**Hand-over after visit: drive wheel for small ride-on vehicles**

The customer builds chassis for a large maker of bumper cars and carts, and reopens prices with that maker every year. They want an 8-inch hub motor wheel: tyre, brushless motor and axle in one unit. It should be a middle-priced product, and 12,000 are needed a year.

**Duty**
- 24 V, 180 W; 150 rpm at 12 N m, with 24 N m for starts and kerbs.
- It drives and brakes electrically both ways. The vehicle has its own parking brake.
- 80 kg rolling load, 300 kg standing.
- Outdoors at -20 to 35 °C, IP54. They would like the rated output all day.
- Guests stand beside it, so it must run quietly.

**Fit**
- Nominal tyre 200 x 60 mm. The mudguard leaves 225 mm diameter and 75 mm width.
- Fork: 105 mm between its faces, arms 8 mm thick, slots 10 mm wide, M12 x 1.25 nuts.
- On the cable side, nut and tab washer (10 mm hole) go on over the finished cable.
- The vehicle's controller gives up to 26 A. It takes three 4 mm bullet terminals and a round six-pin sensor plug, 1 m from the axle. It reads three 5 V position signals and a temperature signal.
- At most 4 kg with the cable.

**Upkeep**
- Nobody at the track will pump or patch tyres.
- Their workshop wants to reach the wearing parts inside with hand tools.

**Our side**
We have machining, gear cutting, grinding, sheet metal, welding, stamping, casting, plastics and rubber moulding, powder metallurgy, winding and electronics assembly. Plating, heat treatment and standard parts come from regular suppliers.

**Design reasoning**

**What the wheel carries and pushes**

At 100 mm radius, 12 N m is a pull of 120 N, and the 24 N m peak is 240 N. At 150 rpm (15.7 rad/s), 12 N m is 188 W. The standing load is 2,940 N, or 1,470 N at each end of the axle. The fork holds the axle still, so everything electrical can stand on it and no wire twists.

**Twelve newton metres in a 110 mm drum**

Direct drive would be simplest and quietest. A rotor with a 45.5 mm gap radius is about the largest that fits. At a gap shear of 12.7 kPa it needs a stack of 12 / (2π × 0.0455² × 12,700) = 73 mm. The covers leave about 65 mm there, winding ends included.

A 5:1 planetary stage cuts the motor's share to 12 / (5 × 0.94) = 2.55 N m, taking 94 % gear efficiency. A 20 mm stack of 80 mm diameter gives that at the same shear. The rotor turns at 750 rpm, against the wheel. I leave out a freewheel, because braking needs torque both ways.

**The motor**

The stator has 18 slots and 40 laminations of 0.5 mm M400-50A. Twenty NdFeB magnets, 3 mm thick, are bonded in a steel ring of 94 mm outside diameter, with a 0.5 mm gap.

Each tooth carries 14 turns of four 0.57 mm strands. A 1.5 mm lane between neighbouring coils lets a flat needle wind the one-piece stack. Splitting the stack would allow fuller slots, but adds joints in the iron.

I estimate 0.225 N m per ampere. The rating then takes 11.4 A: 0.225 × 11.4 × 5 × 0.94 = 12 N m. The induced voltage is 0.225 × 78.5 = 17.7 V, which leaves 6.3 V for resistance and inductance. Copper loss is 11.4² × 0.178 = 23 W cold.

Three Hall latches sit in widened slot mouths. A thermistor lies between a V and a W coil, because at least one of those carries current in every stall.

**Gears round a 15 mm journal**

The sun must turn round the axle. With 19 teeth of module 1 and a profile shift of 0.65, it keeps 1.2 mm of steel between tooth root and bore; unshifted, that would be 0.55 mm. Planets of 37 teeth and a ring of 95 complete the 5:1.

Each planet's mesh with the sun carries 2.55 / (3 × 0.0095) = 89 N at the rating. Nylon planets would be quieter, but their roots would see an estimated 27 MPa, near what hot nylon endures. All-day full load would wear them out. They also carry the braking, so stripped teeth could let a vehicle run into guests. So the planets are hobbed from heat-treated 42CrMo4, 12 mm wide, which costs noise. Even at the peak their roots see 54 MPa and their flanks an estimated 500 MPa, which this steel endures. Each is pressed over a 608 bearing, against a lip. Planets and bearings are the wearing parts.

The sun is hobbed and case-hardened 16MnCr5. Its teeth run on as a spline into a sintered flange. The ring gear is broached C45, with a knurl that keys it in the shell.

The carrier takes wheel and rotor torque together, 29 N m at peak. Two 5 mm keys bear it at an 8.1 mm radius: about 1,790 N each on 2.1 × 7.4 mm, or 115 MPa if they share evenly. The sintered grade must be chosen for 230 MPa, in case one bears alone. The carrier is sintered, since its hub, bosses, windows and keyways all lie along the pressing direction.

**An axle that threads everything**

One 15 mm journal runs from the free end down to the rotor, so rotor, sun, carrier and bearing all slide on from that side.

The weakest section in bending is at the cable-side fork face: 12 mm across, 10 mm over the flats, with a 7 mm bore. With the arm as a stiff clamp, 1,470 N × 14 mm = 20.6 N m. Over 127 mm³, bent the weaker way, that is 162 MPa, far below the yield of heat-treated 42CrMo4. The nut's preload and the shoulder's sharp corner add to that; the tightening torque must be set, and the section worked out with both, before release.

The wheel runs on a 6202 and a 6003, each loaded to 1,470 N standing, against static ratings above 3 kN. Both are 35 mm outside, so one cover design serves both sides. Their outer rings are pressed into the covers with retaining compound, because a hot cover outgrows the 0.02 mm press. Their inner rings stand still and slide onto the axle, so a cover comes off by hand. A shim sets 0.1 to 0.2 mm of end float.

**A tyre without air**

A pneumatic tyre needs the pump that the track won't use. A solid one is heavier and harsher. I take natural rubber with 320 honeycomb cells, which removes about 270 cm³, or 0.3 kg.

The cells must be cored from both sides, so they come out open. Two thin sidewalls, bonded on afterwards, keep dirt and water out. The tyre's 107.6 mm bore stretches onto the 110 mm drum. Six lugs a side key it, and their metal also holds the cover screws.

**Castings that close the hub**

Shell, covers, stator support and rotor spider are die-cast A380, turned where they fit something; the covers are also turned bright outside. At 12,000 a year the dies pay, and aluminium carries heat outward. A cup-shaped shell would save one joint, but needs a different cover and closes one way in for tools. An open drum with two identical covers is easier to machine and service.

An O-ring on each cover's spigot seals the shell, with the blind screw holes outside it. The bearings' own rubber seals close the axle.

Guests could burn themselves on the bare metal, which may reach about 90 °C in the hottest weather. So a vented guard of glass-filled nylon covers each side and turns with it. Its slots are 4 mm wide, too narrow for a finger, and the metal lies at least 6 mm behind them. Three M3 screws hold it in blind holes in the cover, with their heads sunk 3.5 mm.

Frost loosens aluminium inside steel. Over 40 K the rotor ring's 89 mm seat loses 89 × 9.8e-6 × 40 = 0.035 mm. The nominal press is 0.08 mm and the tolerances take 0.035 mm, so 0.01 mm remains at -20 °C. The stator's 43 mm seat, worked the same way, keeps 0.015 mm. Whether both still grip at the motor's 5.1 N m peak has to be worked out; if not, they need a knurl.

**A cable that passes its own nut**

The 6.5 mm cable enters the hollow axle through a spring guard and is potted there. Its cores leave by a slanted hole inboard of the bearing. The sensor plug is 9 mm across and has the longest leads. It goes through nut and washer first, and the bullets follow one by one.

**Building and opening it**

1. Thread the cable through the axle. Rivet and wind the stack, press it on its support, and fit sensors and board.
2. Press the support on the axle, crimp the phases, plug in the sensor leads and seal the bore.
3. Slide on the rotor and its snap ring, then the sun, the second snap ring, the keys, and the carrier with its planets.
4. Press the ring gear into the shell, stretch on the warm tyre and bond the sidewalls.
5. Slide the shell over the gears, then fit both covers with six M4 screws each, and a guard over each cover.

For service, three screws free the gear-side guard and six the cover under it, and the carrier then slides off with its planets. The shell draws off the same way, but only once the cable-side cover is off too.

**Against the hand-over note**

- 24 V, 180 W, 150 rpm, 12 N m: met by calculation, 188 W at 11.4 A; to be tested.
- 24 N m peak: not shown. The estimate of 23.5 A is barely inside the controller's 26 A, and hot magnets need more. The longer stack's turns must be worked out for them; to be tested.
- Driving and braking both ways: the gears pass torque either way; to be tested with the controller. I write into the wheel's data sheet that the controller's heat cut-back may limit driving only, or a hot wheel loses its brake.
- Rated output all day: missed. Hot weather cuts the output. I estimate the winding at 123 °C in 25 °C air, so about 133 °C at 35 °C. The controller cuts back from 125 °C. The stack must grow, with fewer turns to hold the 17.7 V, until the winding runs at least 18 K cooler, even behind the guards: 8 K for the cut-back, and 10 K because the 98 K rise is an estimate. The length has to be worked out, and costs mass and hub width.
- 80 kg rolling, 300 kg standing: the bearings hold; the axle awaits its sum with preload, and the tyre's cells are to be tested.
- -20 °C: the motor's two plain press seats keep some press, but their grip isn't shown; the rest is to be tested.
- IP54 and quiet running: to be tested, the noise with steel planets.
- Mudguard: met for the tyre, 202.4 mm over the moulding nibs and 64 mm over the vent stubs. Only the hub with its guards stands wider than 75 mm, within 59 mm of the axle's middle; the customer must say whether the mudguard's sides reach that far in.
- Fork: the axle matches its 105 mm and 10 mm; tolerances must still give play. The hub is 98 mm wide over its guards, 3.5 mm clear of each face; whether the longer stack fits into that is to be checked.
- Mass: to be checked. The model has 3.75 kg with cable, which leaves 0.25 kg for the longer stack.
- Cable: met, over 1 m. The six-pin plug carries 5 V, ground, three position signals and the temperature, and plug and bullets pass the 10 mm washer.
- No pumping: met. Hand-tool access: met, but replacing a pressed bearing needs a press, and a new tyre needs bonding.
- Cost: not costed; to be done before the release.

Weak spots, all still open:
- In a long stall the hottest coil may reach 176 °C, under the wire's 180 °C but ageing the slot insulation. The sensor socket then has no margin to its rating of about 105 °C. The controller must cut a stall's driving current sooner, or slot film and socket must stand more heat; the heat run must bear out the 176 °C.
- The shell may reach 84 °C in 25 °C air, and about 90 °C in the hottest weather, which ages the tyre's beads. The winding's and the shell's temperatures are estimated without the guards, which hold heat in. The heat run must include the guards and find how hot they are to the touch, and the bead rubber must be oven-aged at the temperature it finds. Natural rubber ages fast above about 80 °C, so the tyre needs a more heat-resistant compound.

First samples need a heat run that includes stalls.

The model that follows doesn't have the longer stack yet. Its release waits until the controller keeps the braking rule; the stack must be settled before the dies are ordered.

design.py (build123d, millimetres) builds the pieces and their assembly, and ends with product, the parts list, where each made piece names the folder of its shop programs. Its other words: bodies: what moves as one, the first standing still; joins: how the copies of a body hold; joints: a tree, each at 0 in the pose drawn; flexible: thin and springy; couples: gears, screws, belts and cables; cables: drawn only; order: each copy with the way it comes from, and how far; show: about six seconds of the product at work; stands: false if it is held, hung or bolted down; mounted: what a wall, door or bench holds; part_of: the larger machine; in_place: wound, tied or threaded where it sits; carries: the load of its use; yearly: how many are made in a year; spec: the ratings, loads, sizes and flows of such a product; drives: what moves each axis; tolerances: datums, sizes and fits that matter, by piece. Part 1 of 2:

FILE: design.py
"""8-inch hub motor wheel: an outer-rotor brushless motor and a 5:1 planetary reducer inside a 200 x 60 tyre."""
from math import acos, asin, cos, degrees, exp, hypot, pi, radians, sin, tan

from build123d import *


# Heights are measured along the axle from the tyre's middle plane; the free end is up.
wheel_height = 138  # the middle plane above the floor
flats_angle = -15  # the way the axle's flats face
lead_in = 0.5  # chamfer on spigots, bores and seats
grind_stock = 0.1  # left a side on faces that are ground
drill_point = 0.3  # height of a 118 degree point, in diameters

# Tyre: an airless 200 x 60; tread, honeycomb and beads are one moulding of 75 Shore A, which carries all the load
# The cells are cored from both sides, and then closed by two thin sidewalls that lie in rebates between the tyre's ring lines
tyre_d, tyre_w = 200, 60
pitches = 25
bead_grip, lip_gap = 1.2, 0.3  # a side: the bore is 2 % under the shell's drum, and the bead clears the lip
bead_line_r, side_band_r, shoulder_r = 66, 81, 90.5
side_line_h = 0.4
shoulder_drop, shoulder_round, shoulder_arc = 1.2, 4.5, 7.5
tread_floor_r, crown_floor_r = 92.5, 96
centre_block_w, ring_groove_w = 15, 3.5
block_l, block_slant, block_draft = 14.5, 4.5, 7
sipe_w, sipe_depth, slant_end_z = 1, 3.5, 27
cell_rings, cells_a_ring, first_ring_r, cell_wall, cell_draft = 4, 80, 69.5, 1.5, 0.5
rebate_z = 26  # the floor on which a sidewall is bonded
flash_w, flash_h = 0.8, 0.25  # the line round the middle of the tread
nib_d, nib_h = 1.8, 1.2
tread_nibs = [(-5, 13), (5.5, 20.5), (0, 3)]  # along the tread, across it
vent_d, vent_h = 1, 3
vents = [(75, 11), (68, 30), (75, 43), (78, 52), (75, 94), (73, 99), (68, 116), (78, 140), (75, 222), (75, 233), (68, 260), (75, 280), (73, 284), (68, 301), (75, 326), (73, 348)]  # radius, angle

# Shell
shell_w, lip_d, lip_t, lip_root_t = 52, 125, 2.5, 3.5
drum_d = 110
lug_r, lug_top_w, lug_l = 60, 4, 15  # screw lugs, which also key the tyre
screw_count, screw_circle = 6, 112
screw_d, screw_l, screw_hole_d = 4, 10, 4.5
screw_tap_d, screw_tap_depth, screw_drill_depth = 3.3, 9.5, 12  # blind, and outside the O-rings
spigot_d, spigot_l, spigot_play, spigot_wall = 103, 4, 0.04, 3
waist_d, core_draft = 99.6, 1.9  # the cast bore under the ring gear

# Cover; its heights are measured from the joint face
flange_d, flange_t = 119, 2.5
cone_foot_d, cone_top_d, cone_top_h = 111, 86, 14.5
boss_d, boss_top_d, boss_foot_h, boss_h = 43.5, 41.5, 15.7, 19
boss_step_d, boss_step_h = 46, 0.3
eye_d, eye_t = 24, 1
spot_d, spot_h = 8.5, 2
cover_wall = 3
rib_count, rib_t, rib_h, rib_blend = 6, 2.5, 2.5, 0.8
o_ring_bore, o_ring_cord, o_groove_d, o_groove_w, o_groove_land = 100, 1.5, 100.6, 2, 0.8  # ISO 3601

# Side guard: it keeps hands off the hot metal, and turns with the cover; its heights are measured as the cover's are
side_guard_d, side_guard_h, side_guard_t, side_guard_bevel, side_guard_rim_h = 126, 23, 2, 16, 2
side_guard_slots, side_guard_slot_w, side_guard_slot_from_r, side_guard_slot_to_r = 18, 4, 28, 56  # too narrow for a finger
side_guard_screw_r, side_guard_screw_angles = 38, (30, 150, 270)  # on the cover's ribs
side_guard_seat_h, side_guard_grip, side_guard_foot_d, side_guard_well_d = 14.3, 3.5, 8, 6.2  # the wells sink the screws' heads
cover_boss_d, cover_boss_h, cover_tap_depth, cover_drill_depth = 7, 7, 5, 6  # blind, for the guard's screws

# Bearings, all with C3 clearance: bore, outside, width, outside of the inner ring
free_bearing = (15, 35, 11, 20.5)  # 6202-2RS
cable_bearing = (17, 35, 10, 21.4)  # 6003-2RS
rotor_bearing = (15, 28, 7, 19.2)  # 6902-2Z
planet_bearing = (8, 22, 7, 12.5)  # 608-2Z
bearing_face_z, bearing_seat_l = 43.5, 10
seal_d, seal_t, seal_recess = 31, 1, 0.2  # the seals' lips are flat rings
race_depth, race_play = 0.9, 0.05
seat_press, journal_play = 0.02, 0.01  # the outer rings turn, in N7 seats; the inner rings stand still, and slide onto greased g6 journals

# Axle
axle_l, fork_w = 164, 105
thread_d, thread_pitch, thread_l, flats_w = 12, 1.25, 26, 10  # M12 x 1.25 for a 10 mm fork slot
centre_hole_d, centre_hole_depth = 4.2, 8
collar_d, collar_top_z = 21, -22.5
support_seat_d = 18
cable_bore_d, cable_bore_top_z = 7, -30.5
outlet_d, outlet_z, outlet_angle = 6.5, -32.3, 70  # the cable's slanted way out
snap_groove_d, snap_groove_w, snap_t, snap_w, snap_gap = 14.4, 1.3, 1.2, 1.5, 3  # SW 15, without lugs, so that the planets pass it
key_w, key_l, key_seat_depth, keyway_depth = 5, 8, 3, 2.3  # DIN 6885 B
key_angles = (180, 300)  # two keys, in gaps between the planets, which pass them on their way in
key_chamfer, keyway_play, keyway_corner = 0.3, 0.04, 0.5
shim_d, shim_t = 21, 0.5  # DIN 988; picked in steps of 0.1 to leave the wheel 0.1 to 0.2 of end float, and drawn with none

# Stator: 18 slots
stator_d, stator_bore, stack_z = 80, 43, -24
sheet_t, sheets, slots = 0.5, 40, 18
tooth_w, slot_floor_r, slot_top_r, tip_r, slot_corner = 5.2, 26, 38, 38.6, 0.75
mouth_w, hall_mouth_w, hall_tip_r = 3, 4.2, 38.4  # the Hall sensors' mouths have longer walls, for the glue
nose_d, nose_r, nose_angle = 3, 21.9, 270  # keys the stack to its support
rivet_d, rivet_hole_d, rivet_r, rivet_angles = 2, 2.1, 24.7, (110, 230, 350)
end_plate_t, end_plate_play, liner_t, liner_l, liner_h = 1, 0.3, 0.25, 11.1, 21.6
end_plate_ledge = 0.3  # the end plates overhang the undersides of the teeth's tips, and hold the turns off the iron
coil_from_r, coil_to_r, coil_gap = 26.8, 37.8, 1.5  # the gap between a slot's two coils is the lane of the flat winding needle
coil_turns, coil_strands, strand_d = 14, 4, 0.57  # AWG 23
stack_press = 0.07  # the press carries the torque, and the posts stop the stack

# Stator support; its heights are measured from the face that stops the stack
support_hub_d, support_hub_l, support_wall = 25, 9, 2.5
support_web_h, support_web_t, pocket_draft = 5, 3, 3
post_r, post_d, post_l, post_reach, post_angles = 17.5, 6.4, 4, 24.5, (10, 170, 270)
kidney_r, kidney_w, kidney_arc, kidney_angles = 15.4, 3, 40, (90, 220, 320)
small_screw_d, small_screw_l, small_tap_d, small_hole_d = 3, 8, 2.5, 3.4
post_tap_depth, post_drill_depth = 7.5, 9.5
support_press = 0.03  # on the axle's knurl, against its collar

# Hall sensors, thermistor and their board
hall_angles, hall_r, hall_body = (20, 80, 140), 39, (1.5, 4.1, 3)  # 120 electrical degrees apart
hall_inset, hall_pitch, hall_leg, hall_hole_d = 2, 1.27, 0.4, 0.75
board_inner_r, board_outer_r, board_t, board_tab_w, board_hole_d = 27, 42.5, 1.6, 8, 3.2
bead_d, bead_r, bead_angle, bead_z = 2, 32, 140, -25.9  # the thermistor lies between the ends of a V and a W coil, one of which carries current in every stall
bead_pitch, bead_leg_d, bead_hole_d = 1.9, 0.3, 0.7
socket_y, socket_body, socket_wall, socket_pitch, sensor_cores = 28, (9.3, 4.2, 3.4), 0.5, 1.25, 6  # PicoBlade 53261, its mouth toward the axle
inner_plug_l, inner_plug_in, inner_plug_key, inner_plug_grip = 4, 3, 0.6, 0.04  # PicoBlade 51021

# Rotor: 20 poles
poles, air_gap, magnet_t, magnet_arc, glue_gap = 20, 0.5, 3, 17.4, 0.04
rotor_d, rotor_top_z, spider_d, rotor_press = 94, 5, 89, 0.08
rotor_web_t, rotor_wall, rotor_lip_d, rotor_lip_t = 3, 2.5, 25, 1.5
window_count, window_d, window_r = 6, 12, 31.5
sun_screw_count, sun_screw_circle, sun_boss_d, sun_boss_l = 3, 38, 6.4, 6

# Gears: 20 degree involute, greased for life; 95 / 19 = 5, and the wheel turns against the rotor
module, pressure_angle, backlash = 1, 20, 0.14
sun_teeth, planet_teeth, ring_teeth = 19, 37, 95
sun_shift, planet_shift, ring_shift = 0.65, 0.05, -0.28  # they set both meshes to the planets' circle
planet_count, planet_r, planet_z, planet_w = 3, 28.65, 15.5, 12
cut_root, full_root = (1.25, 0.2), (1.4, 0.4)  # depth and height of the rounding, in modules; the planets' roots are fully round
tooth_chamfer = 0.6  # on the ends that slide into mesh
ring_d, ring_w, ring_press, ring_pilot_l = 102, 12, 0.09, 3  # behind its plain pilot the ring is knurled, and goes in at any angle
sun_w, sun_bore, sun_foot_d, sun_press = 13.5, 15.4, 20, 0.04  # the teeth run on through the foot as a spline, centred on its ground tips
sun_flange_d, sun_flange_t, countersink_d = 47, 3, 6.8
spline_bore, spline_blank_d, spline_mouth_d = 18.5, 18, 20.4  # in the flange; its coned mouth centres the sun before the teeth meet
sun_pilot_l, sun_pilot_bore, sun_pilot_play = 1.7, 23, 0.03
planet_lip_d = 19.6

# Carrier and pins
carrier_d, carrier_z, carrier_t, carrier_hub_d = 74, 23.5, 5, 29
carrier_bore, carrier_chamfer = 15.02, 0.3  # it slides onto the axle, and the keys take the torque
carrier_boss_d, carrier_window_d, carrier_window_r = 12, 16, 24.5
pin_head_d, pin_head_t, pin_tail, pin_chamfer = 11, 2.4, 1.1, 0.3
pin_hole_d, pin_press, pin_end_play = 8, 0.02, 0.2  # a light press that the sintered bosses bear; head and clip keep the pin in
clip_groove_d, clip_groove_w, clip_t, clip_gap = 7.6, 0.9, 0.8, 1  # DIN 471; it goes on along the pin, and opens to 14.7 in the planet's recess
clip_back_w, clip_lug_w, clip_hole_d = 1.5, 3.2, 1.2  # DIN 471

# Cable
cable_d, phase_d, signal_d, link_d = 6.5, 2.2, 1, 1.2
jacket_t, jacket_heading = 0.5, -55
potting_l = 15
guard_d, guard_wire, guard_l = 8, 0.7, 30
guard_seat_d, guard_seat_l = 8.1, 6  # the spring is bedded in the cable's sealant
sleeve_t, sleeve_l, sleeve_gap, sleeve_taper_l = 0.4, 28, 4, 3
bullet_d, bullet_l, bullet_sleeve_d, bullet_sleeve_l = 4, 9, 5, 14
# All that is on the cable passes the M12 x 1.25 nut (bore 10.65) and its tab washer (10): first the sensor plug, on the longest leads, then the bullets one by one
plug_d, plug_l, plug_neck_d, plug_neck_l = 9, 42, 6, 5
core_bend_r = 6.2  # of the bundle's middle, into the slanted hole
outlet_sleeve_t, outlet_sleeve_l, outlet_sleeve_from = 0.25, 10, 2.5
splice_d, splice_l, splice_r, splice_z, splice_angle = 3.4, 10, 31.5, -28.7, 290  # the star point
side_splice_r, side_splice_angle = 23.6, 42  # U and W, in the open between the support's posts and the board's inner edge
middle_splice_r, middle_splice_z, middle_splice_tilt = 20.5, -27.1, 12  # V, across the support's rim

# Sizes that follow from these
rebate_r = shoulder_r - side_line_h
shell_face_z = shell_w / 2
bearing_face_h = bearing_face_z - shell_face_z
collar_z = cable_bearing[2] - bearing_face_z
stack_l = sheets * sheet_t
stack_top_z = stack_z + stack_l
support_z = stack_z - end_plate_t
core_l = stack_l + 2 * end_plate_t
slot_pitch = 360 / slots
board_z = support_z - post_l
magnet_r = stator_d / 2 + air_gap
rotor_bore = 2 * (magnet_r + magnet_t)
spider_rim_l = rotor_top_z - stack_top_z
rotor_ring_z = stack_z - 1
rotor_ring_l = rotor_top_z - rotor_ring_z
rotor_seat_l = 2 * rotor_bearing[2] + 2
rotor_bearing_z = rotor_top_z - rotor_seat_l
snap_groove_zs = (rotor_bearing_z + 2 * rotor_bearing[2], carrier_z - snap_t)
snap_ring_zs = (snap_groove_zs[0] + snap_groove_w - snap_t, snap_groove_zs[1])
sun_top_z = planet_z + planet_w / 2
sun_foot_l = sun_top_z - sun_w - rotor_top_z
ring_z = planet_z - ring_w / 2
planet_angles = [k * 360 / planet_count - flats_angle for k in range(planet_count)]
carrier_hub_l = bearing_face_z - free_bearing[2] - shim_t - carrier_z
carrier_boss_l = carrier_z - planet_z - planet_bearing[2] / 2
pin_seat_l = carrier_t + carrier_boss_l
pin_grip = pin_seat_l + planet_bearing[2] + pin_end_play
pin_l = pin_grip + clip_groove_w + pin_tail
key_z = carrier_z + carrier_hub_l / 2
sleeve_end_z = -axle_l / 2 - sleeve_gap - sleeve_l
jacket_bend_r = wheel_height + sleeve_end_z - cable_d / 2
ring_tip_d = module * (ring_teeth - 2 + 2 * ring_shift)
sun_tip_d = module * (sun_teeth + 2 + 2 * sun_shift)
planet_tip_d = module * (planet_teeth + 2 + 2 * planet_shift)
sun_pilot_d = rotor_bearing[1] - seat_press - sun_pilot_play

ON_BASE = (Align.CENTER, Align.CENTER, Align.MIN)
HANGING = (Align.CENTER, Align.CENTER, Align.MAX)


def polar(r, angle):
    return r * cos(radians(angle)), r * sin(radians(angle))


def slope(angle):
    return tan(radians(angle))


def both_sides(half):
    """A section that is symmetric about the middle plane, from its upper half."""
    return half + [(r, -z) for r, z in reversed(half) if z]


def gear_outline(teeth, shift, internal=False, root=cut_root, play=backlash):
    """An involute wheel with a tooth on +x; for an internal wheel, its opening, with a gap on +x. The roots are round."""
    alpha = radians(pressure_angle)
    pitch_r = module * teeth / 2
    base_r = pitch_r * cos(alpha)
    dedendum, rounding = root
    outer_r = pitch_r + module * (shift + (dedendum if internal else 1))
    inner_r = pitch_r + module * (shift - (1 if internal else dedendum))
    low_r, high_r = (inner_r, outer_r - rounding * module) if internal else (inner_r + rounding * module, outer_r)
    thickness = module * (pi / 2 + 2 * shift * tan(alpha)) + (play if internal else -play) / 2

    def flank(r, centre, side):
        roll = acos(base_r / r)
        return polar(r, centre + side * degrees(thickness / (2 * pitch_r) + tan(alpha) - alpha - tan(roll) + roll))

    radii, step = (low_r, 0.6 * low_r + 0.4 * high_r, high_r), 360 / teeth
    edges = []
    for centre in (k * step for k in range(teeth)):
        edges += [
            Edge.make_three_point_arc(*(flank(r, centre, -1) for r in radii)),
            Edge.make_three_point_arc(flank(high_r, centre, -1), polar(outer_r, centre), flank(high_r, centre, 1)),
            Edge.make_three_point_arc(*(flank(r, centre, 1) for r in reversed(radii))),
            Edge.make_three_point_arc(flank(low_r, centre, 1), polar(inner_r, centre + step / 2), flank(low_r, centre + step, -1)),
        ]
    return Face(Wire(edges))


# ---------------------------------------------------------------- wheel

def tread_r(z):
    """The crowned running face at z from the middle plane."""
    return tyre_d / 2 - shoulder_drop * (z / (tyre_w / 2 - shoulder_round)) ** 2


def make_tread_pitch():
    """A centre block between two slanted, siped shoulder blocks, on +x."""
    half_w, edge_z = tyre_w / 2, tyre_w / 2 - shoulder_round
    inner_z, root_z = centre_block_w / 2 + ring_groove_w, half_w - 0.7
    slant = block_slant / (slant_end_z - inner_z)
    reach, crown = slant * (half_w - inner_z), Plane.YZ.offset(tyre_d / 2 + flash_h)
    with BuildPart() as pitch:
        with BuildSketch(crown):
            Rectangle(block_l, centre_block_w)
            Polygon((-block_l / 2, inner_z), (block_l / 2, inner_z), (block_l / 2 + reach, half_w), (reach - block_l / 2, half_w), align=None)
            mirror(about=Plane.XZ)
        extrude(amount=shoulder_r - 3 - tyre_d / 2, taper=-block_draft)
        with BuildSketch(Plane.XZ.rotated((0, 0, -360 / pitches))):
            with BuildLine():
                Line((tyre_d / 2 + flash_h, 0), (tread_r(flash_w / 2), flash_w / 2))
                ThreePointArc((tread_r(flash_w / 2), flash_w / 2), (tread_r(edge_z / 2), edge_z / 2), (tread_r(edge_z), edge_z))
                RadiusArc((tread_r(edge_z), edge_z), (shoulder_r, root_z), -shoulder_arc)
                Line((shoulder_r, root_z), (shoulder_r, 0))
                mirror(about=Plane.XZ)
            make_face()
        revolve(axis=Axis.Z, revolution_arc=720 / pitches, mode=Mode.INTERSECT)
        with BuildSketch(crown):
            SlotCenterPoint(((reach - slant) / 2, (inner_z - 1 + half_w) / 2), (reach, half_w), sipe_w)
            mirror(about=Plane.XZ)
        extrude(amount=-sipe_depth, mode=Mode.SUBTRACT)
        with Locations(*[Location((tread_r(z) - 0.4, y, side * z), (0, 90, 0)) for y, z in tread_nibs for side in (1, -1)]):
            Cone(nib_d / 2, nib_d / 4, nib_h + 0.4, align=ON_BASE)
    return pitch.part


def make_cell_row():
    """One honeycomb cell of each ring; the cells grow with the radius, and every other ring is staggered."""
    step = 2 * pi / cells_a_ring
    with BuildPart() as row:
        with BuildSketch(Plane.XY.offset(rebate_z)):
            for k in range(cell_rings):
                r, angle = first_ring_r * exp(k * step * cos(radians(30))), k % 2 * degrees(step / 2)
                with Locations(Location(polar(r, angle), angle)):
                    RegularPolygon((r * step - cell_wall) / 2, 6, major_radius=False)
        extrude(amount=-rebate_z, taper=cell_draft)
        mirror(about=Plane.XY)
    return row.part


def make_shell_lug(grip=0):
    """One of the shell's screw lugs, on +x at the upper lip; grip shrinks it to its pocket in the tyre."""
    top_r, foot_r, end_z = lug_r - grip, drum_d / 2 - 2, shell_face_z - lug_l
    with BuildPart() as lug:
        with BuildSketch(Plane.XZ):
            Polygon((foot_r, end_z - 1), (top_r, end_z + 1), (top_r, shell_face_z - 1), (foot_r, shell_face_z - 1), align=None)
        revolve(axis=Axis.Z)
        with BuildSketch():
            flare = lug_top_w / 2 + top_r - foot_r + 2
            Polygon((foot_r - 2, -flare), (top_r + lug_top_w / 2, 0), (foot_r - 2, flare), align=None)
        extrude(amount=shell_face_z, mode=Mode.INTERSECT)
    return lug.part


def make_tyre():
    """Its beads have a pocket for each of the shell's lugs."""
    half_w, bore_r, lip_r = tyre_w / 2, drum_d / 2 - bead_grip, lip_d / 2 + lip_gap
    band_z, bead_z, inner_z = half_w - side_line_h, shell_face_z + 1.5, centre_block_w / 2
    half = [(bore_r, shell_face_z - lip_root_t), (lip_r, shell_face_z - lip_t), (lip_r, shell_face_z), (bead_line_r - side_line_h, bead_z), (bead_line_r, bead_z),
            (bead_line_r, rebate_z), (rebate_r, rebate_z), (rebate_r, band_z), (shoulder_r, band_z), (shoulder_r + 1, half_w - 1.2),
            (tread_floor_r, half_w - shoulder_round), (tread_floor_r + 1, inner_z + 1), (crown_floor_r, inner_z), (crown_floor_r, flash_w / 2), (crown_floor_r + flash_h, 0)]
    pitch, pocket, row = make_tread_pitch(), make_shell_lug(bead_grip), make_cell_row()
    with BuildPart() as tyre:
        with BuildSketch(Plane.XZ):
            Polygon(*both_sides(half), align=None)
        revolve(axis=Axis.Z)
        with PolarLocations(0, pitches):
            add(pitch)
        with PolarLocations(0, screw_count):
            add([pocket, pocket.rotate(Axis.X, 180)], mode=Mode.SUBTRACT)
        with PolarLocations(0, cells_a_ring):
            add(row, mode=Mode.SUBTRACT)
    return tyre.part


def make_tyre_sidewall():
    """The upper one; it keeps dirt and water out of the cells."""
    half_w, inner_r, outer_r = tyre_w / 2, bead_line_r + glue_gap, rebate_r - glue_gap
    band_z, inner_z = half_w - side_line_h, shell_face_z + 2
    with BuildPart() as sidewall:
        with BuildSketch(Plane.XZ):
            with BuildLine():
                ThreePointArc((inner_r, inner_z), ((inner_r + side_band_r) / 2, band_z - side_line_h), (side_band_r, band_z))
                Polyline((side_band_r, band_z), (side_band_r + side_line_h, half_w), (outer_r, half_w), (outer_r, rebate_z), (inner_r, rebate_z), (inner_r, inner_z))
            make_face()
        revolve(axis=Axis.Z)
        with Locations(*[(*polar(r, angle), half_w - 2) for r, angle in vents]):
            Cylinder(vent_d / 2, vent_h + 1, align=ON_BASE)
    return sidewall.part


def shell_outside(face_z=shell_face_z, lip_r=lip_d / 2):
    """The shell's section from the lower face round the tyre's channel to the upper face."""
    half = [(drum_d / 2, shell_face_z - lip_root_t - 1), (drum_d / 2 + 1, shell_face_z - lip_root_t), (lip_d / 2, shell_face_z - lip_t), (lip_r, face_z - lead_in), (lip_r - lead_in, face_z)]
    return [(r, -z) for r, z in reversed(half)] + half


def make_shell():
    spigot_r, ring_r, seat_z = spigot_d / 2, ring_d / 2, shell_face_z - spigot_l - 0.3
    waist_low_r = waist_d / 2 + (ring_z + seat_z) * slope(core_draft)
    lug = make_shell_lug()
    with BuildPart() as shell:
        with BuildSketch(Plane.XZ):
            Polygon(*shell_outside(),
                    (spigot_r + lead_in, shell_face_z), (spigot_r, shell_face_z - 1), (spigot_r, seat_z + lead_in), (ring_r, seat_z - lead_in), (ring_r, ring_z), (waist_d / 2, ring_z),
                    (waist_low_r, -seat_z), (spigot_r, -seat_z), (spigot_r, 1 - shell_face_z), (spigot_r + lead_in, -shell_face_z), align=None)
        revolve(axis=Axis.Z)
        with PolarLocations(0, screw_count):
            add([lug, lug.rotate(Axis.X, 180)])
        for face in (Plane.XY.offset(shell_face_z), -Plane.XY.offset(-shell_face_z)):
            with Locations(face), PolarLocations(screw_circle / 2, screw_count):
                Cylinder(screw_d / 2, screw_tap_depth, align=HANGING, mode=Mode.SUBTRACT)
                Cylinder(screw_tap_d / 2, screw_drill_depth, align=HANGING, mode=Mode.SUBTRACT)
    return shell.part


def cover_outside():
    """The cover's turned outside, from the eye to the edge of the joint face."""
    return [(eye_d / 2, boss_h), (boss_top_d / 2, boss_h), (boss_d / 2, boss_h - (boss_d - boss_top_d) / 2), (boss_d / 2, boss_foot_h), (boss_step_d / 2 - boss_step_h, boss_foot_h), (boss_step_d / 2, boss_foot_h - boss_step_h),
            (cone_top_d / 2, cone_top_h), (cone_foot_d / 2, flange_t), (flange_d / 2 - 0.3, flange_t), (flange_d / 2, flange_t - 0.3), (flange_d / 2, 0)]


def cover_inside():
    """The cover's cast inside, from the end of the bearing boss out to the end of the spigot."""
    boss_r, boss_end_h = free_bearing[1] / 2 + cover_wall, bearing_face_h - bearing_seat_l
    inside_r, corner_r = spigot_d / 2 - spigot_wall, cone_top_d / 2 - 1.5
    under_face_h = boss_foot_h - boss_step_h - cover_wall
    return [(boss_r, boss_end_h), (boss_r + 0.4, under_face_h - 1.2), (boss_r + 1.6, under_face_h), (corner_r, cone_top_h - cover_wall),
            (inside_r - lead_in, cone_top_h - cover_wall - (inside_r - lead_in - corner_r)), (inside_r, -spigot_l)]


def make_cover_rib():
    """One rib under the cover's face, on +x; it follows the face's slope and flares at its root."""
    (start_r, root_h), (end_r, end_h) = cover_inside()[2:4]
    way = Vector(end_r - start_r, 0, end_h - root_h).normalized()
    half = [(rib_t / 2 - 0.2, -rib_h), (rib_t / 2, -rib_blend), (rib_t / 2 + rib_blend / 3, -rib_blend / 3), (rib_t / 2 + 2 * rib_blend, 0.3)]
    with BuildPart() as rib:
        with BuildSketch(Plane(Vector(start_r, 0, root_h) - 2.5 * way, x_dir=(0, 1, 0), z_dir=way)):
            Polygon(*half, *[(-y, h) for y, h in reversed(half)], align=None)
        extrude(amount=end_r - start_r + 5.4)
    return rib.part


def make_cover():
    seat_r, spigot_r, groove_r = (free_bearing[1] - seat_press) / 2, (spigot_d - spigot_play) / 2, o_groove_d / 2
    boss_end_h, groove_h = bearing_face_h - bearing_seat_l, -o_groove_land
    rib = make_cover_rib()
    with BuildPart() as cover:
        with BuildSketch(Plane.XZ):
            Polygon(*cover_outside(),
                    (spigot_r, 0), (spigot_r, groove_h), (groove_r, groove_h), (groove_r, groove_h - o_groove_w), (spigot_r, groove_h - o_groove_w), (spigot_r, lead_in - spigot_l), (spigot_r - lead_in, -spigot_l),
                    *reversed(cover_inside()),
                    (seat_r + lead_in, boss_end_h), (seat_r, boss_end_h + lead_in), (seat_r, bearing_face_h), (seal_d / 2, bearing_face_h), (seal_d / 2 - lead_in, boss_h - eye_t), (eye_d / 2, boss_h - eye_t), align=None)
        revolve(axis=Axis.Z)
        with PolarLocations(0, rib_count, 180 / rib_count):
            add(rib)
        with Locations(*[(*polar(side_guard_screw_r, angle), cover_boss_h) for angle in side_guard_screw_angles]):
            Cone(cover_boss_d / 2, cover_boss_d / 2 + 0.3, side_guard_seat_h - 1 - cover_boss_h, align=ON_BASE)
        with Locations((0, 0, spot_h)), PolarLocations(screw_circle / 2, screw_count):
            Cylinder(spot_d / 2, boss_h, align=ON_BASE, mode=Mode.SUBTRACT)
            Cylinder(screw_hole_d / 2, spot_h, align=HANGING, mode=Mode.SUBTRACT)
        with Locations(*[(*polar(side_guard_screw_r, angle), side_guard_seat_h) for angle in side_guard_screw_angles]):
            Cylinder(spot_d / 2, boss_h, align=ON_BASE, mode=Mode.SUBTRACT)
            Cylinder(small_screw_d / 2, cover_tap_depth, align=HANGING, mode=Mode.SUBTRACT)
            Cylinder(small_tap_d / 2, cover_drill_depth, align=HANGING, mode=Mode.SUBTRACT)
    return cover.part


def make_side_guard():
    """Its slots and wells all open along the axle, for a plain mould."""
    rim_r, inner_h, corner = side_guard_d / 2, side_guard_h - side_guard_t, side_guard_t * slope(22.5)
    feet = [polar(side_guard_screw_r, angle) for angle in side_guard_screw_angles]
    with BuildPart() as guard:
        with BuildSketch(Plane.XZ):
            Polygon((eye_d / 2, inner_h), (rim_r - side_guard_bevel - corner, inner_h), (rim_r - side_guard_t, side_guard_h - side_guard_bevel - corner), (rim_r - side_guard_t, side_guard_rim_h),
                    (rim_r, side_guard_rim_h), (rim_r, side_guard_h - side_guard_bevel), (rim_r - side_guard_bevel, side_guard_h), (eye_d / 2, side_guard_h), align=None)
        revolve(axis=Axis.Z)
        with BuildSketch(), PolarLocations((side_guard_slot_from_r + side_guard_slot_to_r) / 2, side_guard_slots):
            SlotCenterToCenter(side_guard_slot_to_r - side_guard_slot_from_r, side_guard_slot_w)
        extrude(amount=side_guard_h + 1, mode=Mode.SUBTRACT)
        with Locations(*[(x, y, side_guard_seat_h) for x, y in feet]):
            Cone(side_guard_foot_d / 2, side_guard_foot_d / 2 + 0.4, inner_h + 1 - side_guard_seat_h, align=ON_BASE)
        with Locations(*[(x, y, side_guard_seat_h + side_guard_grip) for x, y in feet]):
            Cylinder(side_guard_well_d / 2, side_guard_h, align=ON_BASE, mode=Mode.SUBTRACT)
            Cylinder(small_hole_d / 2, side_guard_grip, align=HANGING, mode=Mode.SUBTRACT)
    return guard.part


def make_ring_gear():
    with BuildPart() as ring:
        Cylinder((ring_d + ring_press) / 2, ring_w, align=ON_BASE)
        chamfer(ring.edges().sort_by(Axis.Z)[0], lead_in)
        extrude(gear_outline(ring_teeth, ring_shift, internal=True), amount=ring_w, dir=(0, 0, 1), mode=Mode.SUBTRACT)
        Cone(ring_tip_d / 2 + tooth_chamfer, ring_tip_d / 2 - tooth_chamfer, 2 * tooth_chamfer, align=ON_BASE, mode=Mode.SUBTRACT)
    return ring.part


# ---------------------------------------------------------------- axle and stator

outlet = Location((0, 0, outlet_z), (-outlet_angle, 0, 0))


def make_axle():
    """One unbroken journal guides the rotor, the carrier and the free bearing from the fork face to their places."""
    end_z, fork_z, thread_r = axle_l / 2, fork_w / 2, thread_d / 2
    free_r, cable_r = (free_bearing[0] - journal_play) / 2, (cable_bearing[0] - journal_play) / 2
    seat_r, collar_r = (support_seat_d + support_press) / 2, collar_d / 2
    with BuildPart() as axle:
        with BuildSketch(Plane.XZ):
            Polygon((0, -end_z), (thread_r - 1, -end_z), (thread_r, 1 - end_z), (thread_r, -fork_z), (cable_r - lead_in, -fork_z), (cable_r, lead_in - fork_z), (cable_r, collar_z),
                    (collar_r, collar_z), (collar_r, collar_top_z), (seat_r, collar_top_z), (seat_r, rotor_bearing_z - 1), (seat_r - 0.3, rotor_bearing_z), (free_r, rotor_bearing_z),
                    (free_r, fork_z - lead_in), (free_r - lead_in, fork_z), (thread_r, fork_z), (thread_r, end_z - 1), (thread_r - 1, end_z), (0, end_z), align=None)
            with Locations(*[(snap_groove_d / 2, z) for z in snap_groove_zs]):
                Rectangle(1, snap_groove_w, align=(Align.MIN, Align.MIN), mode=Mode.SUBTRACT)
        revolve(axis=Axis.Z)
        # flats for the fork's slots
        with Locations(*[(x * (flats_w + thread_d) / 2, 0, z * (fork_z + end_z) / 2) for x in (1, -1) for z in (1, -1)]):
            Box(thread_d, thread_d, end_z - fork_z, mode=Mode.SUBTRACT)
        with Locations((0, 0, end_z)):
            CounterSinkHole(centre_hole_d / 2, centre_hole_d / 2 + 0.4, centre_hole_depth, 60)
        # the cable's way
        with Locations((0, 0, -end_z)):
            Cylinder(cable_bore_d / 2, end_z + cable_bore_top_z, align=ON_BASE, mode=Mode.SUBTRACT)
            Cylinder(guard_seat_d / 2, guard_seat_l, align=ON_BASE, mode=Mode.SUBTRACT)
        with Locations((0, 0, cable_bore_top_z)):
            Cone(cable_bore_d / 2, 0, drill_point * cable_bore_d, align=ON_BASE, mode=Mode.SUBTRACT)
        with Locations(outlet):
            Cylinder(outlet_d / 2, collar_d, align=ON_BASE, mode=Mode.SUBTRACT)
            Cone(0, outlet_d / 2, drill_point * outlet_d, align=HANGING, mode=Mode.SUBTRACT)
        # the keys' seats
        for angle in key_angles:
            with BuildSketch(Plane.YZ.rotated((0, 0, angle)).offset(free_bearing[0] / 2 - key_seat_depth)), Locations((0, key_z)):
                SlotCenterToCenter(key_l, key_w, rotation=90)
            extrude(amount=key_w, mode=Mode.SUBTRACT)
    return axle.part


def support_pockets():
    """The cast pockets between hub and rim, above and below the web, as two sections."""
    hub_r, rim_r, top_h = support_hub_d / 2, stator_bore / 2 - support_wall, core_l
    hub_h, web_top_h, lean = collar_top_z - support_z, support_web_h + support_web_t, slope(pocket_draft)
    hub_top_h = hub_h + support_hub_l
    above = [(hub_r - lean * (hub_top_h - web_top_h), hub_top_h), (hub_r, web_top_h + 0.6), (hub_r + 0.6, web_top_h), (rim_r - 1.3, web_top_h), (rim_r - 0.7, web_top_h + 0.6), (rim_r, top_h)]
    below = [(rim_r - 0.3, 0), (rim_r - 0.7, support_web_h - 0.6), (rim_r - 1.3, support_web_h), (hub_r + 0.6, support_web_h), (hub_r, support_web_h - 0.6), (hub_r - 0.2, hub_h)]
    return above, below


def make_support_post():
    """A post on +x: its foot stops the stack, its end carries the Hall board."""
    with BuildPart() as post:
        with BuildSketch(), Locations(((post_r + post_reach - post_d / 2) / 2, 0)):
            SlotCenterToCenter(post_reach - post_d / 2 - post_r, post_d)
        extrude(amount=-post_l, taper=pocket_draft)
        with Locations((post_r, 0)):
            Cone(post_d / 2, post_d / 2 + 0.35, support_web_h + 1, align=ON_BASE)
    return post.part


def support_kidneys():
    """The windows in the support's web."""
    with BuildPart() as windows:
        with BuildSketch(Plane.XY.offset(support_web_h - 0.5)):
            for angle in kidney_angles:
                SlotArc(Edge.make_circle(kidney_r, start_angle=angle - kidney_arc / 2, end_angle=angle + kidney_arc / 2), kidney_w)
        extrude(amount=support_web_t + 1, taper=-pocket_draft - 2)
    return windows.part


def make_support_groove():
    """The groove for the laminations' nose."""
    with BuildPart() as groove:
        with Locations(polar(nose_r, nose_angle)):
            Cone(nose_d / 2 + 0.2, nose_d / 2 + 0.45, stack_l + 3, align=ON_BASE)
    return groove.part


def make_stator_support():
    outer_r, bore_r, top_h, hub_h = (stator_bore + stack_press) / 2, support_seat_d / 2, core_l, collar_top_z - support_z
    above, below = support_pockets()
    post, kidneys, groove = make_support_post(), support_kidneys(), make_support_groove()
    with BuildPart() as support:
        with BuildSketch(Plane.XZ):
            Polygon((bore_r + lead_in, hub_h), (bore_r, hub_h + lead_in), (bore_r, hub_h + support_hub_l), *above,
                    (outer_r - 0.3, top_h), (outer_r, top_h - 1), (outer_r, 0), *below, align=None)
        revolve(axis=Axis.Z)
        with Locations(*[Rot(0, 0, angle) for angle in post_angles]):
            add(post)
        add([kidneys, groove], mode=Mode.SUBTRACT)
        with Locations(*[(*polar(post_r, angle), -post_l) for angle in post_angles[:2]]):
            Cylinder(small_screw_d / 2, post_tap_depth, align=ON_BASE, mode=Mode.SUBTRACT)
            Cylinder(small_tap_d / 2, post_drill_depth, align=ON_BASE, mode=Mode.SUBTRACT)
    return support.part


def slot_half_w(r):
    """Half the slot's width at r, between the teeth's parallel flanks."""
    return r * slope(slot_pitch / 2) - tooth_w / 2 / cos(radians(slot_pitch / 2))


def slot_corners(angle, ledge=0):
    """The corners of the slot at that angle, as it lies on +x: x, y and radius."""
    mouth, mouth_r = (hall_mouth_w / 2, hall_tip_r) if angle in hall_angles else (mouth_w / 2, tip_r)
    top_r = slot_top_r - ledge
    half = [(slot_floor_r, slot_half_w(slot_floor_r), slot_corner), (top_r, slot_half_w(top_r), slot_corner), (mouth_r - ledge, mouth, 0.3), (stator_d / 2 + 0.6, mouth, 0)]
    return half + [(x, -y, r) for x, y, r in reversed(half)]


def stator_outline(bore, ledge=0):
    with BuildSketch() as outline:
        Circle(stator_d / 2)
        Circle(bore / 2, mode=Mode.SUBTRACT)
        for angle in range(0, 360, round(slot_pitch)):
            with BuildSketch(mode=Mode.PRIVATE) as slot:
                Polygon(*[(x, y) for x, y, _ in slot_corners(angle, ledge)], align=None)
                for x, y, r in slot_corners(angle, ledge):
                    if r:
                        fillet(slot.vertices().sort_by_distance((x, y, 0))[0], r)
            add(slot.sketch.rotate(Axis.Z, angle), mode=Mode.SUBTRACT)
        with Locations(*[polar(rivet_r, angle) for angle in rivet_angles]):
            Circle(rivet_hole_d / 2, mode=Mode.SUBTRACT)
    return outline.sketch


def make_lamination():
    outline = stator_outline(stator_bore)
    with BuildPart() as lamination:
        with BuildSketch():
            add(outline)
            with Locations(polar(nose_r, nose_angle)):
                Circle(nose_d / 2)
        extrude(amount=sheet_t)
    return lamination.part


def make_end_plate():
    outline = stator_outline(stator_bore + end_plate_play, end_plate_ledge)
    with BuildPart() as plate:
        extrude(outline, amount=end_plate_t, dir=(0, 0, 1))
    return plate.part


def make_slot_liner():
    """Polyester film formed to the slot on +x; its origin is the middle of its back."""
    floor_y = slot_half_w(slot_floor_r)
    wall_x, wall_y = polar(liner_l, slot_pitch / 2)
    with BuildPart() as liner:
        with BuildSketch():
            with BuildLine():
                FilletPolyline((wall_x, floor_y + wall_y), (0, floor_y), (0, -floor_y), (wall_x, -floor_y - wall_y), radius=slot_corner)
                offset(amount=liner_t, side=Side.LEFT, kind=Kind.INTERSECTION)
            make_face()
        extrude(amount=liner_h)
    return liner.part


def make_coil():
    """The turns round the tooth on +x, drawn as one body."""
    window_w = tooth_w + 2 * liner_t
    with BuildPart() as coil:
        for r in (coil_from_r, coil_to_r):
            build = r * slope(slot_pitch / 2) - coil_gap / 2 / cos(radians(slot_pitch / 2)) - window_w / 2
            with BuildSketch(Plane.YZ.offset(r)):
                RectangleRounded(window_w + 2 * build, core_l + 2 * build, build + 0.5)
        loft()
        chamfer(coil.faces().sort_by(Axis.X)[-1].edges(), 0.8)
        Box(stator_d, window_w, core_l, mode=Mode.SUBTRACT)
        chamfer(coil.faces().sort_by(Axis.X)[-1].inner_wires()[0].edges(), 0.3)
    return coil.part


def make_hall_sensor():
    """TO-92S; the legs point down, through the board."""
    legs_l = stack_z + hall_inset - board_z + board_t + 0.8
    with BuildPart() as sensor:
        Box(*hall_body, align=ON_BASE)
        chamfer(sensor.edges().filter_by(Axis.Z).group_by(Axis.X)[-1], 0.5)
        with GridLocations(0, hall_pitch, 1, 3):
            Box(hall_leg, hall_leg, legs_l, align=HANGING)
    return sensor.part


def make_thermistor():
    """An epoxy bead round the origin; the legs point down, through the board."""
    with BuildPart() as thermistor:
        with BuildSketch(Plane.XZ):
            SlotOverall(bead_d + bead_pitch, bead_d)
            split(bisect_by=Plane.XZ)
        revolve(axis=Axis.X)
        with GridLocations(bead_pitch, 0, 2, 1):
            Cylinder(bead_leg_d / 2, bead_z - board_z + board_t + 0.8, align=HANGING)
    return thermistor.part


def plug_section(play):
    """The sensor plug's section on the socket's mouth; a rib along one side keys it."""
    width, _, height = socket_body
    with BuildSketch(Plane.XZ) as section:
        with Locations((0, height / 2)):
            Rectangle(width - 2 * socket_wall - play, height - 2 * socket_wall - play)
        with Locations((width / 4, height - socket_wall)):
            Rectangle(2 * inner_plug_key - play, inner_plug_key - play)
    return section.sketch


def make_sensor_socket():
    """Its origin is on the board, under the middle of its mouth, which faces -y."""
    mouth = plug_section(0)
    with BuildPart() as socket:
        Box(*socket_body, align=(Align.CENTER, Align.MIN, Align.MIN))
        extrude(mouth, amount=inner_plug_in, dir=(0, 1, 0), mode=Mode.SUBTRACT)
    return socket.part


def make_sensor_plug():
    """It shares the socket's origin."""
    section = Pos(0, inner_plug_in, 0) * plug_section(-inner_plug_grip)
    with BuildPart() as plug:
        extrude(section, amount=inner_plug_l, dir=(0, -1, 0))
    return plug.part


board_screws = [polar(post_r, 180 - angle) for angle in post_angles[:2]]
board_bead_holes = [polar(bead_r + side * bead_pitch / 2, 180 - bead_angle) for side in (-1, 1)]
board_hall_angles = [180 - angle for angle in hall_angles]


def make_hall_board():
    """It is fitted parts side down, so its angles are the stator's mirrored."""
    first, last = post_angles[:2]
    with BuildPart() as board:
        with BuildSketch() as outline:
            Circle(board_outer_r)
            Circle(board_inner_r, mode=Mode.SUBTRACT)
            Polygon((0, 0), polar(stator_d, first), (0, stator_d), polar(stator_d, last), align=None, mode=Mode.INTERSECT)
            for angle in (first, last):
                tab_l = board_outer_r - board_tab_w / 2 - post_r
                with Locations(Location(polar(post_r + tab_l / 2, angle), angle)):
                    SlotCenterToCenter(tab_l, board_tab_w)
            fillet([v for v in outline.vertices() if abs(hypot(v.X, v.Y) - board_inner_r) < 0.01], 1.5)
            with Locations(*board_screws):
                Circle(board_hole_d / 2, mode=Mode.SUBTRACT)
            with Locations(*board_bead_holes):
                Circle(bead_hole_d / 2, mode=Mode.SUBTRACT)
            with Locations(*[Location(polar(hall_r, angle), angle) for angle in board_hall_angles]), GridLocations(0, hall_pitch, 1, 3):
                Circle(hall_hole_d / 2, mode=Mode.SUBTRACT)
        extrude(amount=board_t)
    return board.part


# ---------------------------------------------------------------- rotor

def spider_underside():
    """The spider's cast underside, from the turned end of the hub out to the end of the rim."""
    hub_r, rim_r = rotor_bearing[1] / 2 + rotor_wall, spider_d / 2 - rotor_wall
    return [(hub_r + 0.7, -spider_rim_l), (hub_r + 1, -rotor_web_t - 1), (hub_r + 2, -rotor_web_t), (rim_r - 1.4, -rotor_web_t), (rim_r - 0.4, -rotor_web_t - 1), (rim_r, -spider_rim_l)]


def make_spider_boss():
    with BuildPart() as boss:
        with Locations((sun_screw_circle / 2, 0, -sun_boss_l)):
            Cone(sun_boss_d / 2, sun_boss_d / 2 + 0.3, sun_boss_l - rotor_web_t + 0.5, align=ON_BASE)
    return boss.part


def make_spider_window():
    with BuildPart() as window:
        with Locations((window_r, 0, -rotor_web_t - 1)):
            Cone(window_d / 2 + 0.3, window_d / 2 - 0.3, rotor_web_t + 2, align=ON_BASE)
    return window.part


def make_rotor_spider():
    """Its origin is the middle of the face that the sun is screwed to."""
    seat_r, rim_r = (rotor_bearing[1] - seat_press) / 2, (spider_d + rotor_press) / 2
    hub_r, hub_l = rotor_bearing[1] / 2 + rotor_wall, rotor_seat_l + rotor_lip_t
    boss, window = make_spider_boss(), make_spider_window()
    with BuildPart() as spider:
        with BuildSketch(Plane.XZ):
            Polygon((seat_r + lead_in, 0), (seat_r, -lead_in), (seat_r, -rotor_seat_l), (rotor_lip_d / 2, -rotor_seat_l), (rotor_lip_d / 2, -hub_l), (hub_r, -hub_l), (hub_r, -spider_rim_l - 0.7),
                    *spider_underside(), (rim_r - 0.4, -spider_rim_l), (rim_r, 0.4 - spider_rim_l), (rim_r, -0.3), (rim_r - 0.3, 0), align=None)
        revolve(axis=Axis.Z)
        with PolarLocations(0, sun_screw_count):
            add(boss)
        with PolarLocations(0, window_count, 180 / window_count):
            add(window, mode=Mode.SUBTRACT)
        with PolarLocations(sun_screw_circle / 2, sun_screw_count):
            Cylinder(small_screw_d / 2, sun_boss_l, align=HANGING, mode=Mode.SUBTRACT)
    return spider.part


def make_rotor_ring():
    with BuildPart() as ring:
        Cylinder(rotor_d / 2, rotor_ring_l, align=ON_BASE)
        with Locations((0, 0, rotor_ring_l)):
            CounterBoreHole(rotor_bore / 2, spider_d / 2, spider_rim_l)
        chamfer(ring.edges().group_by(Axis.Z)[-1], lead_in)
    return ring.part


def make_magnet():
    with BuildPart() as magnet:
        with BuildSketch(Plane.XZ.rotated((0, 0, -magnet_arc / 2))), Locations((magnet_r, 0)):
            Rectangle(magnet_t - glue_gap, stack_l, align=(Align.MIN, Align.MIN))
        revolve(axis=Axis.Z, revolution_arc=magnet_arc)
        chamfer(magnet.edges().filter_by(Axis.Z).sort_by(Axis.X)[:2], 0.6)
    return magnet.part


# ---------------------------------------------------------------- reducer

def tip_chamfer(tip_r, end_z):
    """The section that a chamfer takes off the upper end of a wheel's teeth."""
    return [(tip_r - 2 * tooth_chamfer, end_z + tooth_chamfer), (tip_r + tooth_chamfer, end_z - 2 * tooth_chamfer), (tip_r + tooth_chamfer, end_z + tooth_chamfer)]


def make_sun_gear():
    """Its origin is the end of the splined foot that is pressed into the flange."""
    foot_r = (sun_foot_d + sun_press) / 2
    with BuildPart() as sun:
        extrude(gear_outline(sun_teeth, sun_shift), amount=sun_foot_l + sun_w, dir=(0, 0, 1))
        with BuildSketch(Plane.XZ):
            Polygon((foot_r - lead_in, 0), (sun_tip_d, 0), (sun_tip_d, sun_foot_l), (foot_r, sun_foot_l), (foot_r, lead_in), align=None)
            Polygon(*tip_chamfer(sun_tip_d / 2, sun_foot_l + sun_w), align=None)
        revolve(axis=Axis.Z, mode=Mode.SUBTRACT)
        Hole(sun_bore / 2)
    return sun.part


def sun_spline():
    """The flange's opening for the sun's foot; the play between the flanks comes off the sun's teeth."""
    with BuildSketch() as spline:
        add(gear_outline(sun_teeth, sun_shift, play=0))
        Circle(sun_foot_d / 2, mode=Mode.INTERSECT)
        Circle(spline_bore / 2)
    return spline.sketch

def make_sun_flange(blank=False):
    """Its origin is the middle of the face that lies on the rotor. The blank, as sintered, has stock on pilot and bore, and no spline or countersinks."""
    stock, spline = grind_stock if blank else 0, sun_spline()
    with BuildPart() as flange:
        Cylinder(sun_flange_d / 2, sun_flange_t, align=ON_BASE)
        with BuildSketch():
            Circle(sun_pilot_d / 2 + stock)
            Circle(sun_pilot_bore / 2, mode=Mode.SUBTRACT)
        extrude(amount=-sun_pilot_l)
        if blank:
            Hole(spline_blank_d / 2)
        else:
            extrude(spline, amount=sun_flange_t, dir=(0, 0, 1), mode=Mode.SUBTRACT)
        with Locations((0, 0, sun_flange_t)):
            Cone(spline_bore / 2, spline_mouth_d / 2, (spline_mouth_d - spline_bore) / 2, align=HANGING, mode=Mode.SUBTRACT)
        with Locations((0, 0, sun_flange_t)), PolarLocations(sun_screw_circle / 2, sun_screw_count):
            if blank:
                Hole(small_hole_d / 2)
            else:
                CounterSinkHole(small_hole_d / 2, countersink_d / 2, sun_flange_t, 90)
    return flange.part


def make_planet():
    """Its bearing is pressed in from below, against a lip."""
    half_w, lip_z, seat_r = planet_w / 2, planet_bearing[2] / 2, (planet_bearing[1] - seat_press) / 2
    with BuildPart() as planet:
        extrude(gear_outline(planet_teeth, planet_shift, root=full_root), amount=half_w, both=True)
        with BuildSketch(Plane.XZ):
            Polygon(*tip_chamfer(planet_tip_d / 2, half_w), align=None)
            mirror(about=Plane.XZ)
            Polygon((0, -half_w), (seat_r + lead_in, -half_w), (seat_r, lead_in - half_w), (seat_r, lip_z),
                    (planet_lip_d / 2, lip_z), (planet_lip_d / 2 + lead_in, half_w), (0, half_w), align=None)
        revolve(axis=Axis.Z, mode=Mode.SUBTRACT)
    return planet.part


def carrier_keyways():
    """Both keyways, from the axis out, with round corners."""
    with BuildSketch() as keyways:
        with Locations(*[Rot(0, 0, angle) for angle in key_angles]):
            RectangleRounded(free_bearing[0] / 2 + keyway_depth, key_w + keyway_play, keyway_corner, align=(Align.MIN, Align.CENTER))
    return keyways.sketch


def make_carrier():
    """Its origin is the middle of the plate's underside."""
    pins, keyways = [polar(planet_r, angle) for angle in planet_angles], carrier_keyways()
    with BuildPart() as carrier:
        with BuildSketch():
            Circle(carrier_d / 2)
            with PolarLocations(carrier_window_r, planet_count, planet_angles[0] + 180 / planet_count):
                Circle(carrier_window_d / 2, mode=Mode.SUBTRACT)
        extrude(amount=carrier_t)
        Cylinder(carrier_hub_d / 2, carrier_hub_l, align=ON_BASE)
        with Locations(*pins):
            Cylinder(carrier_boss_d / 2, carrier_boss_l, align=HANGING)
        with Locations(*[(x, y, carrier_t) for x, y in pins]):
            CounterSinkHole(pin_hole_d / 2, pin_hole_d / 2 + lead_in, counter_sink_angle=90)
        with Locations(Rot(180, 0, 0)):
            CounterSinkHole(carrier_bore / 2, carrier_bore / 2 + carrier_chamfer, counter_sink_angle=90)
        extrude(keyways, amount=carrier_hub_l, mode=Mode.SUBTRACT)
    return carrier.part


def make_planet_pin():
    """Its origin is under the head; the shank points down, and its journal passes the carrier's hole untouched."""
    journal_r = (planet_bearing[0] - journal_play) / 2
    with BuildPart() as pin:
        Cylinder(pin_head_d / 2, pin_head_t, align=ON_BASE)
        Cylinder((pin_hole_d + pin_press) / 2, pin_seat_l - pin_chamfer, align=HANGING)
        Cylinder(journal_r, pin_l, align=HANGING)
        chamfer(pin.edges().filter_by(GeomType.CIRCLE).sort_by(Axis.Z)[-1], lead_in)
        chamfer(pin.edges().filter_by(GeomType.CIRCLE).sort_by(Axis.Z)[0], pin_chamfer)
        with BuildSketch(Plane.XZ), Locations((clip_groove_d / 2, -pin_grip)):
            Rectangle(journal_r, clip_groove_w, align=(Align.MIN, Align.MAX))
        revolve(axis=Axis.Z, mode=Mode.SUBTRACT)
    return pin.part


# ---------------------------------------------------------------- bought parts

def make_tube(bore, outside, length):
    with BuildPart() as tube:
        with BuildSketch():
            Circle(outside / 2)
            Circle(bore / 2, mode=Mode.SUBTRACT)
        extrude(amount=length)
    return tube.part


def ball_track(bearing, play=0):
    """The ring that a wheel bearing's balls sweep; it lies in the inner ring's groove."""
    _, outside, width, ring = bearing
    ball_r = (outside - ring) / 5
    with BuildPart() as track:
        with Locations((0, 0, width / 2)):
            Torus(ring / 2 + ball_r - race_depth, ball_r - play)
    return track.part


def make_inner_ring(bearing, grooved=False):
    bore, _, width, ring = bearing
    plain, track = make_tube(bore, ring, width), ball_track(bearing)
    with BuildPart() as inner:
        add(plain)
        if grooved:
            add(track, mode=Mode.SUBTRACT)
    return inner.part


def make_outer_ring(bearing, sealed=False):
    """The outer ring with the balls' room filled; a sealed one is recessed for its seals, and its balls run in the inner ring's groove."""
    _, outside, width, ring = bearing
    balls = ball_track(bearing, race_play)
    with BuildPart() as outer:
        with BuildSketch():
            Circle(outside / 2)
            Circle(ring / 2 + race_play, mode=Mode.SUBTRACT)
        extrude(amount=width)
        chamfer(outer.edges().filter_by(GeomType.CIRCLE).sort_by(SortBy.RADIUS)[-2:], 0.3)
        if sealed:
            add(balls)
            with Locations((0, 0, 0), (0, 0, width)):
                Cylinder(seal_d / 2, 2 * (seal_t + seal_recess), mode=Mode.SUBTRACT)
    return outer.part


def make_bearing_seal(bearing):
    return make_tube(bearing[3], seal_d, seal_t)


def make_o_ring():
    with BuildPart() as ring:
        Torus((o_ring_bore + o_ring_cord) / 2, o_ring_cord / 2)
    return ring.part


def make_cap_screw():
    """ISO 4762 M4."""
    with BuildPart() as screw:
        Cylinder(3.5, 4, align=ON_BASE)
        Cylinder(screw_d / 2, screw_l, align=HANGING)
        ends = screw.edges().filter_by(GeomType.CIRCLE).sort_by(Axis.Z)
        chamfer([ends[0], ends[-1]], 0.4)
        with BuildSketch(Plane.XY.offset(4)):
            RegularPolygon(1.5, 6, major_radius=False)
        extrude(amount=-2.2, mode=Mode.SUBTRACT)
    return screw.part


def make_button_screw():
    """ISO 7380 M3."""
    with BuildPart() as screw:
        with BuildSketch(Plane.XZ):
            with BuildLine():
                Polyline((1.2, 1.65), (0, 1.65), (0, -small_screw_l), (1.15, -small_screw_l), (1.5, 0.35 - small_screw_l), (1.5, 0), (2.85, 0), (2.85, 0.3))
                RadiusArc((2.85, 0.3), (1.2, 1.65), -3)
            make_face()
        revolve(axis=Axis.Z)
        with BuildSketch(Plane.XY.offset(1.65)):
            RegularPolygon(1, 6, major_radius=False)
        extrude(amount=-1, mode=Mode.SUBTRACT)
    return screw.part


def make_countersunk_screw():
    """ISO 10642 M3."""
    with BuildPart() as screw:
        with BuildSketch(Plane.XZ):
            Polygon((0, 0), (0, -small_screw_l), (1.2, -small_screw_l), (1.5, 0.3 - small_screw_l), (1.5, -1.86), (3.36, 0), align=None)
        revolve(axis=Axis.Z)
        with BuildSketch():
            RegularPolygon(1, 6, major_radius=False)
        extrude(amount=-1.1, mode=Mode.SUBTRACT)
    return screw.part


def make_rivet():
    """As set through the stack and both end plates."""
    with BuildPart() as rivet:
        with BuildSketch(Plane.XZ):
            with BuildLine():
                RadiusArc((0, 1.2), (1.75, 0), 1.9)
                Polyline((1.75, 0), (rivet_d / 2, 0), (rivet_d / 2, -core_l), (1.75, -core_l))
                RadiusArc((1.75, -core_l), (0, -core_l - 1.2), 1.9)
                Line((0, -core_l - 1.2), (0, 1.2))
            make_face()
        revolve(axis=Axis.Z)
    return rivet.part


def make_snap_ring():
    """SW 15 as it sits in its groove, open toward -y."""
    with BuildPart() as ring:
        with BuildSketch():
            Circle(snap_groove_d / 2 + snap_w)
            Circle(snap_groove_d / 2, mode=Mode.SUBTRACT)
            Rectangle(snap_gap, snap_groove_d, align=(Align.CENTER, Align.MAX), mode=Mode.SUBTRACT)
        extrude(amount=snap_t)
    return ring.part


def make_planet_clip():
    """DIN 471 as it sits in its groove, open toward -y; it tapers from its back to the lugs for the pliers."""
    bore_r, taper = clip_groove_d / 2, clip_back_w / 5
    lug_x, lug_y = (clip_gap + clip_lug_w) / 2, -bore_r - clip_lug_w / 2 + 2 * taper
    with BuildPart() as clip:
        with BuildSketch():
            with Locations((0, taper)):
                Circle(bore_r + clip_back_w - taper)
            with Locations((lug_x, lug_y), (-lug_x, lug_y)):
                Circle(clip_lug_w / 2)
                Circle(clip_hole_d / 2, mode=Mode.SUBTRACT)
            Circle(bore_r, mode=Mode.SUBTRACT)
            Rectangle(clip_gap + 0.2, clip_groove_d, align=(Align.CENTER, Align.MAX), mode=Mode.SUBTRACT)
        extrude(amount=clip_t)
    return clip.part


def make_key():
    """It stands on the floor of its seat, toward +x."""
    with BuildPart() as key:
        Box(key_w, key_w, key_l, align=(Align.MIN, Align.CENTER, Align.CENTER))
        chamfer(key.edges(), key_chamfer)
    return key.part


def make_cable_guard():
    """A close-wound spring; the turns that the sleeve leaves bare are drawn as rings."""
    bare_l = guard_seat_l + sleeve_gap
    with BuildPart() as guard:
        with BuildSketch(Plane.XZ):
            with Locations((guard_d / 2 - guard_wire, 0)):
                Rectangle(guard_wire, guard_l, align=(Align.MIN, Align.MAX))
            with Locations(*[(guard_d / 2, -bare_l + k * guard_wire) for k in range(int(sleeve_gap / guard_wire) + 1)]):
                RegularPolygon(guard_wire / 3, 4, mode=Mode.SUBTRACT)
        revolve(axis=Axis.Z)
    return guard.part


def make_sleeve():
    """Shrunk over the guard, and past its end down onto the cable; its origin is its lower end."""
    guard_end_h = sleeve_l + sleeve_gap + guard_seat_l - guard_l
    bore = [(cable_d / 2, 0), (cable_d / 2, guard_end_h - sleeve_taper_l), (guard_d / 2, guard_end_h), (guard_d / 2, sleeve_l)]
    with BuildPart() as sleeve:
        with BuildSketch(Plane.XZ):
            Polygon(*bore, *[(r + sleeve_t, h) for r, h in reversed(bore)], align=None)
        revolve(axis=Axis.Z)
    return sleeve.part


def make_cable_jacket():
    """The cable's sheath from inside the axle, through the guard and round the bend to the floor, toward +x."""
    with BuildPart() as jacket:
        with BuildLine(Plane.XZ):
            Line((0, -bearing_face_z), (0, sleeve_end_z))
            RadiusArc((0, sleeve_end_z), (jacket_bend_r, sleeve_end_z - jacket_bend_r), -jacket_bend_r)
        with BuildSketch(Plane.XY.offset(-bearing_face_z)):
            Circle(cable_d / 2)
            Circle(cable_d / 2 - jacket_t, mode=Mode.SUBTRACT)
        sweep()
    return jacket.part


def make_splice():
    """A crimp splice in its sleeve, along y."""
    with BuildPart() as splice:
        Cylinder(splice_d / 2, splice_l, rotation=(90, 0, 0))
        fillet(splice.edges().filter_by(GeomType.CIRCLE), 0.5)
    return splice.part


# ---------------------------------------------------------------- places

hub = Pos(0, 0, wheel_height)
fixed = hub * Rot(0, 0, flats_angle)
turned_over = Rot(180, 0, 0)
tooth_angles = [(k + 0.5) * slot_pitch for k in range(slots)]
splice_place = Rot(0, 0, splice_angle) * Pos(splice_r, 0, splice_z)
side_splice_z = support_z - splice_d / 2
phase_splice_places = [  # each with +y toward the winding
    Pos(*polar(side_splice_r, side_splice_angle), side_splice_z) * Rot(0, 0, side_splice_angle + 180),
    Pos(0, middle_splice_r, middle_splice_z) * Rot(-middle_splice_tilt, 0, 0),
    Pos(*polar(side_splice_r, 180 - side_splice_angle), side_splice_z) * Rot(0, 0, 180 - side_splice_angle),
]
board_place = Pos(0, 0, board_z) * Rot(0, 180, 0)
socket_place = board_place * Pos(0, socket_y, board_t)
planet_places = [fixed * Rot(0, 0, angle) * Pos(planet_r, 0, 0) for angle in planet_angles]
planet_turns = [-(angle + flats_angle) * ring_teeth / planet_teeth for angle in planet_angles]
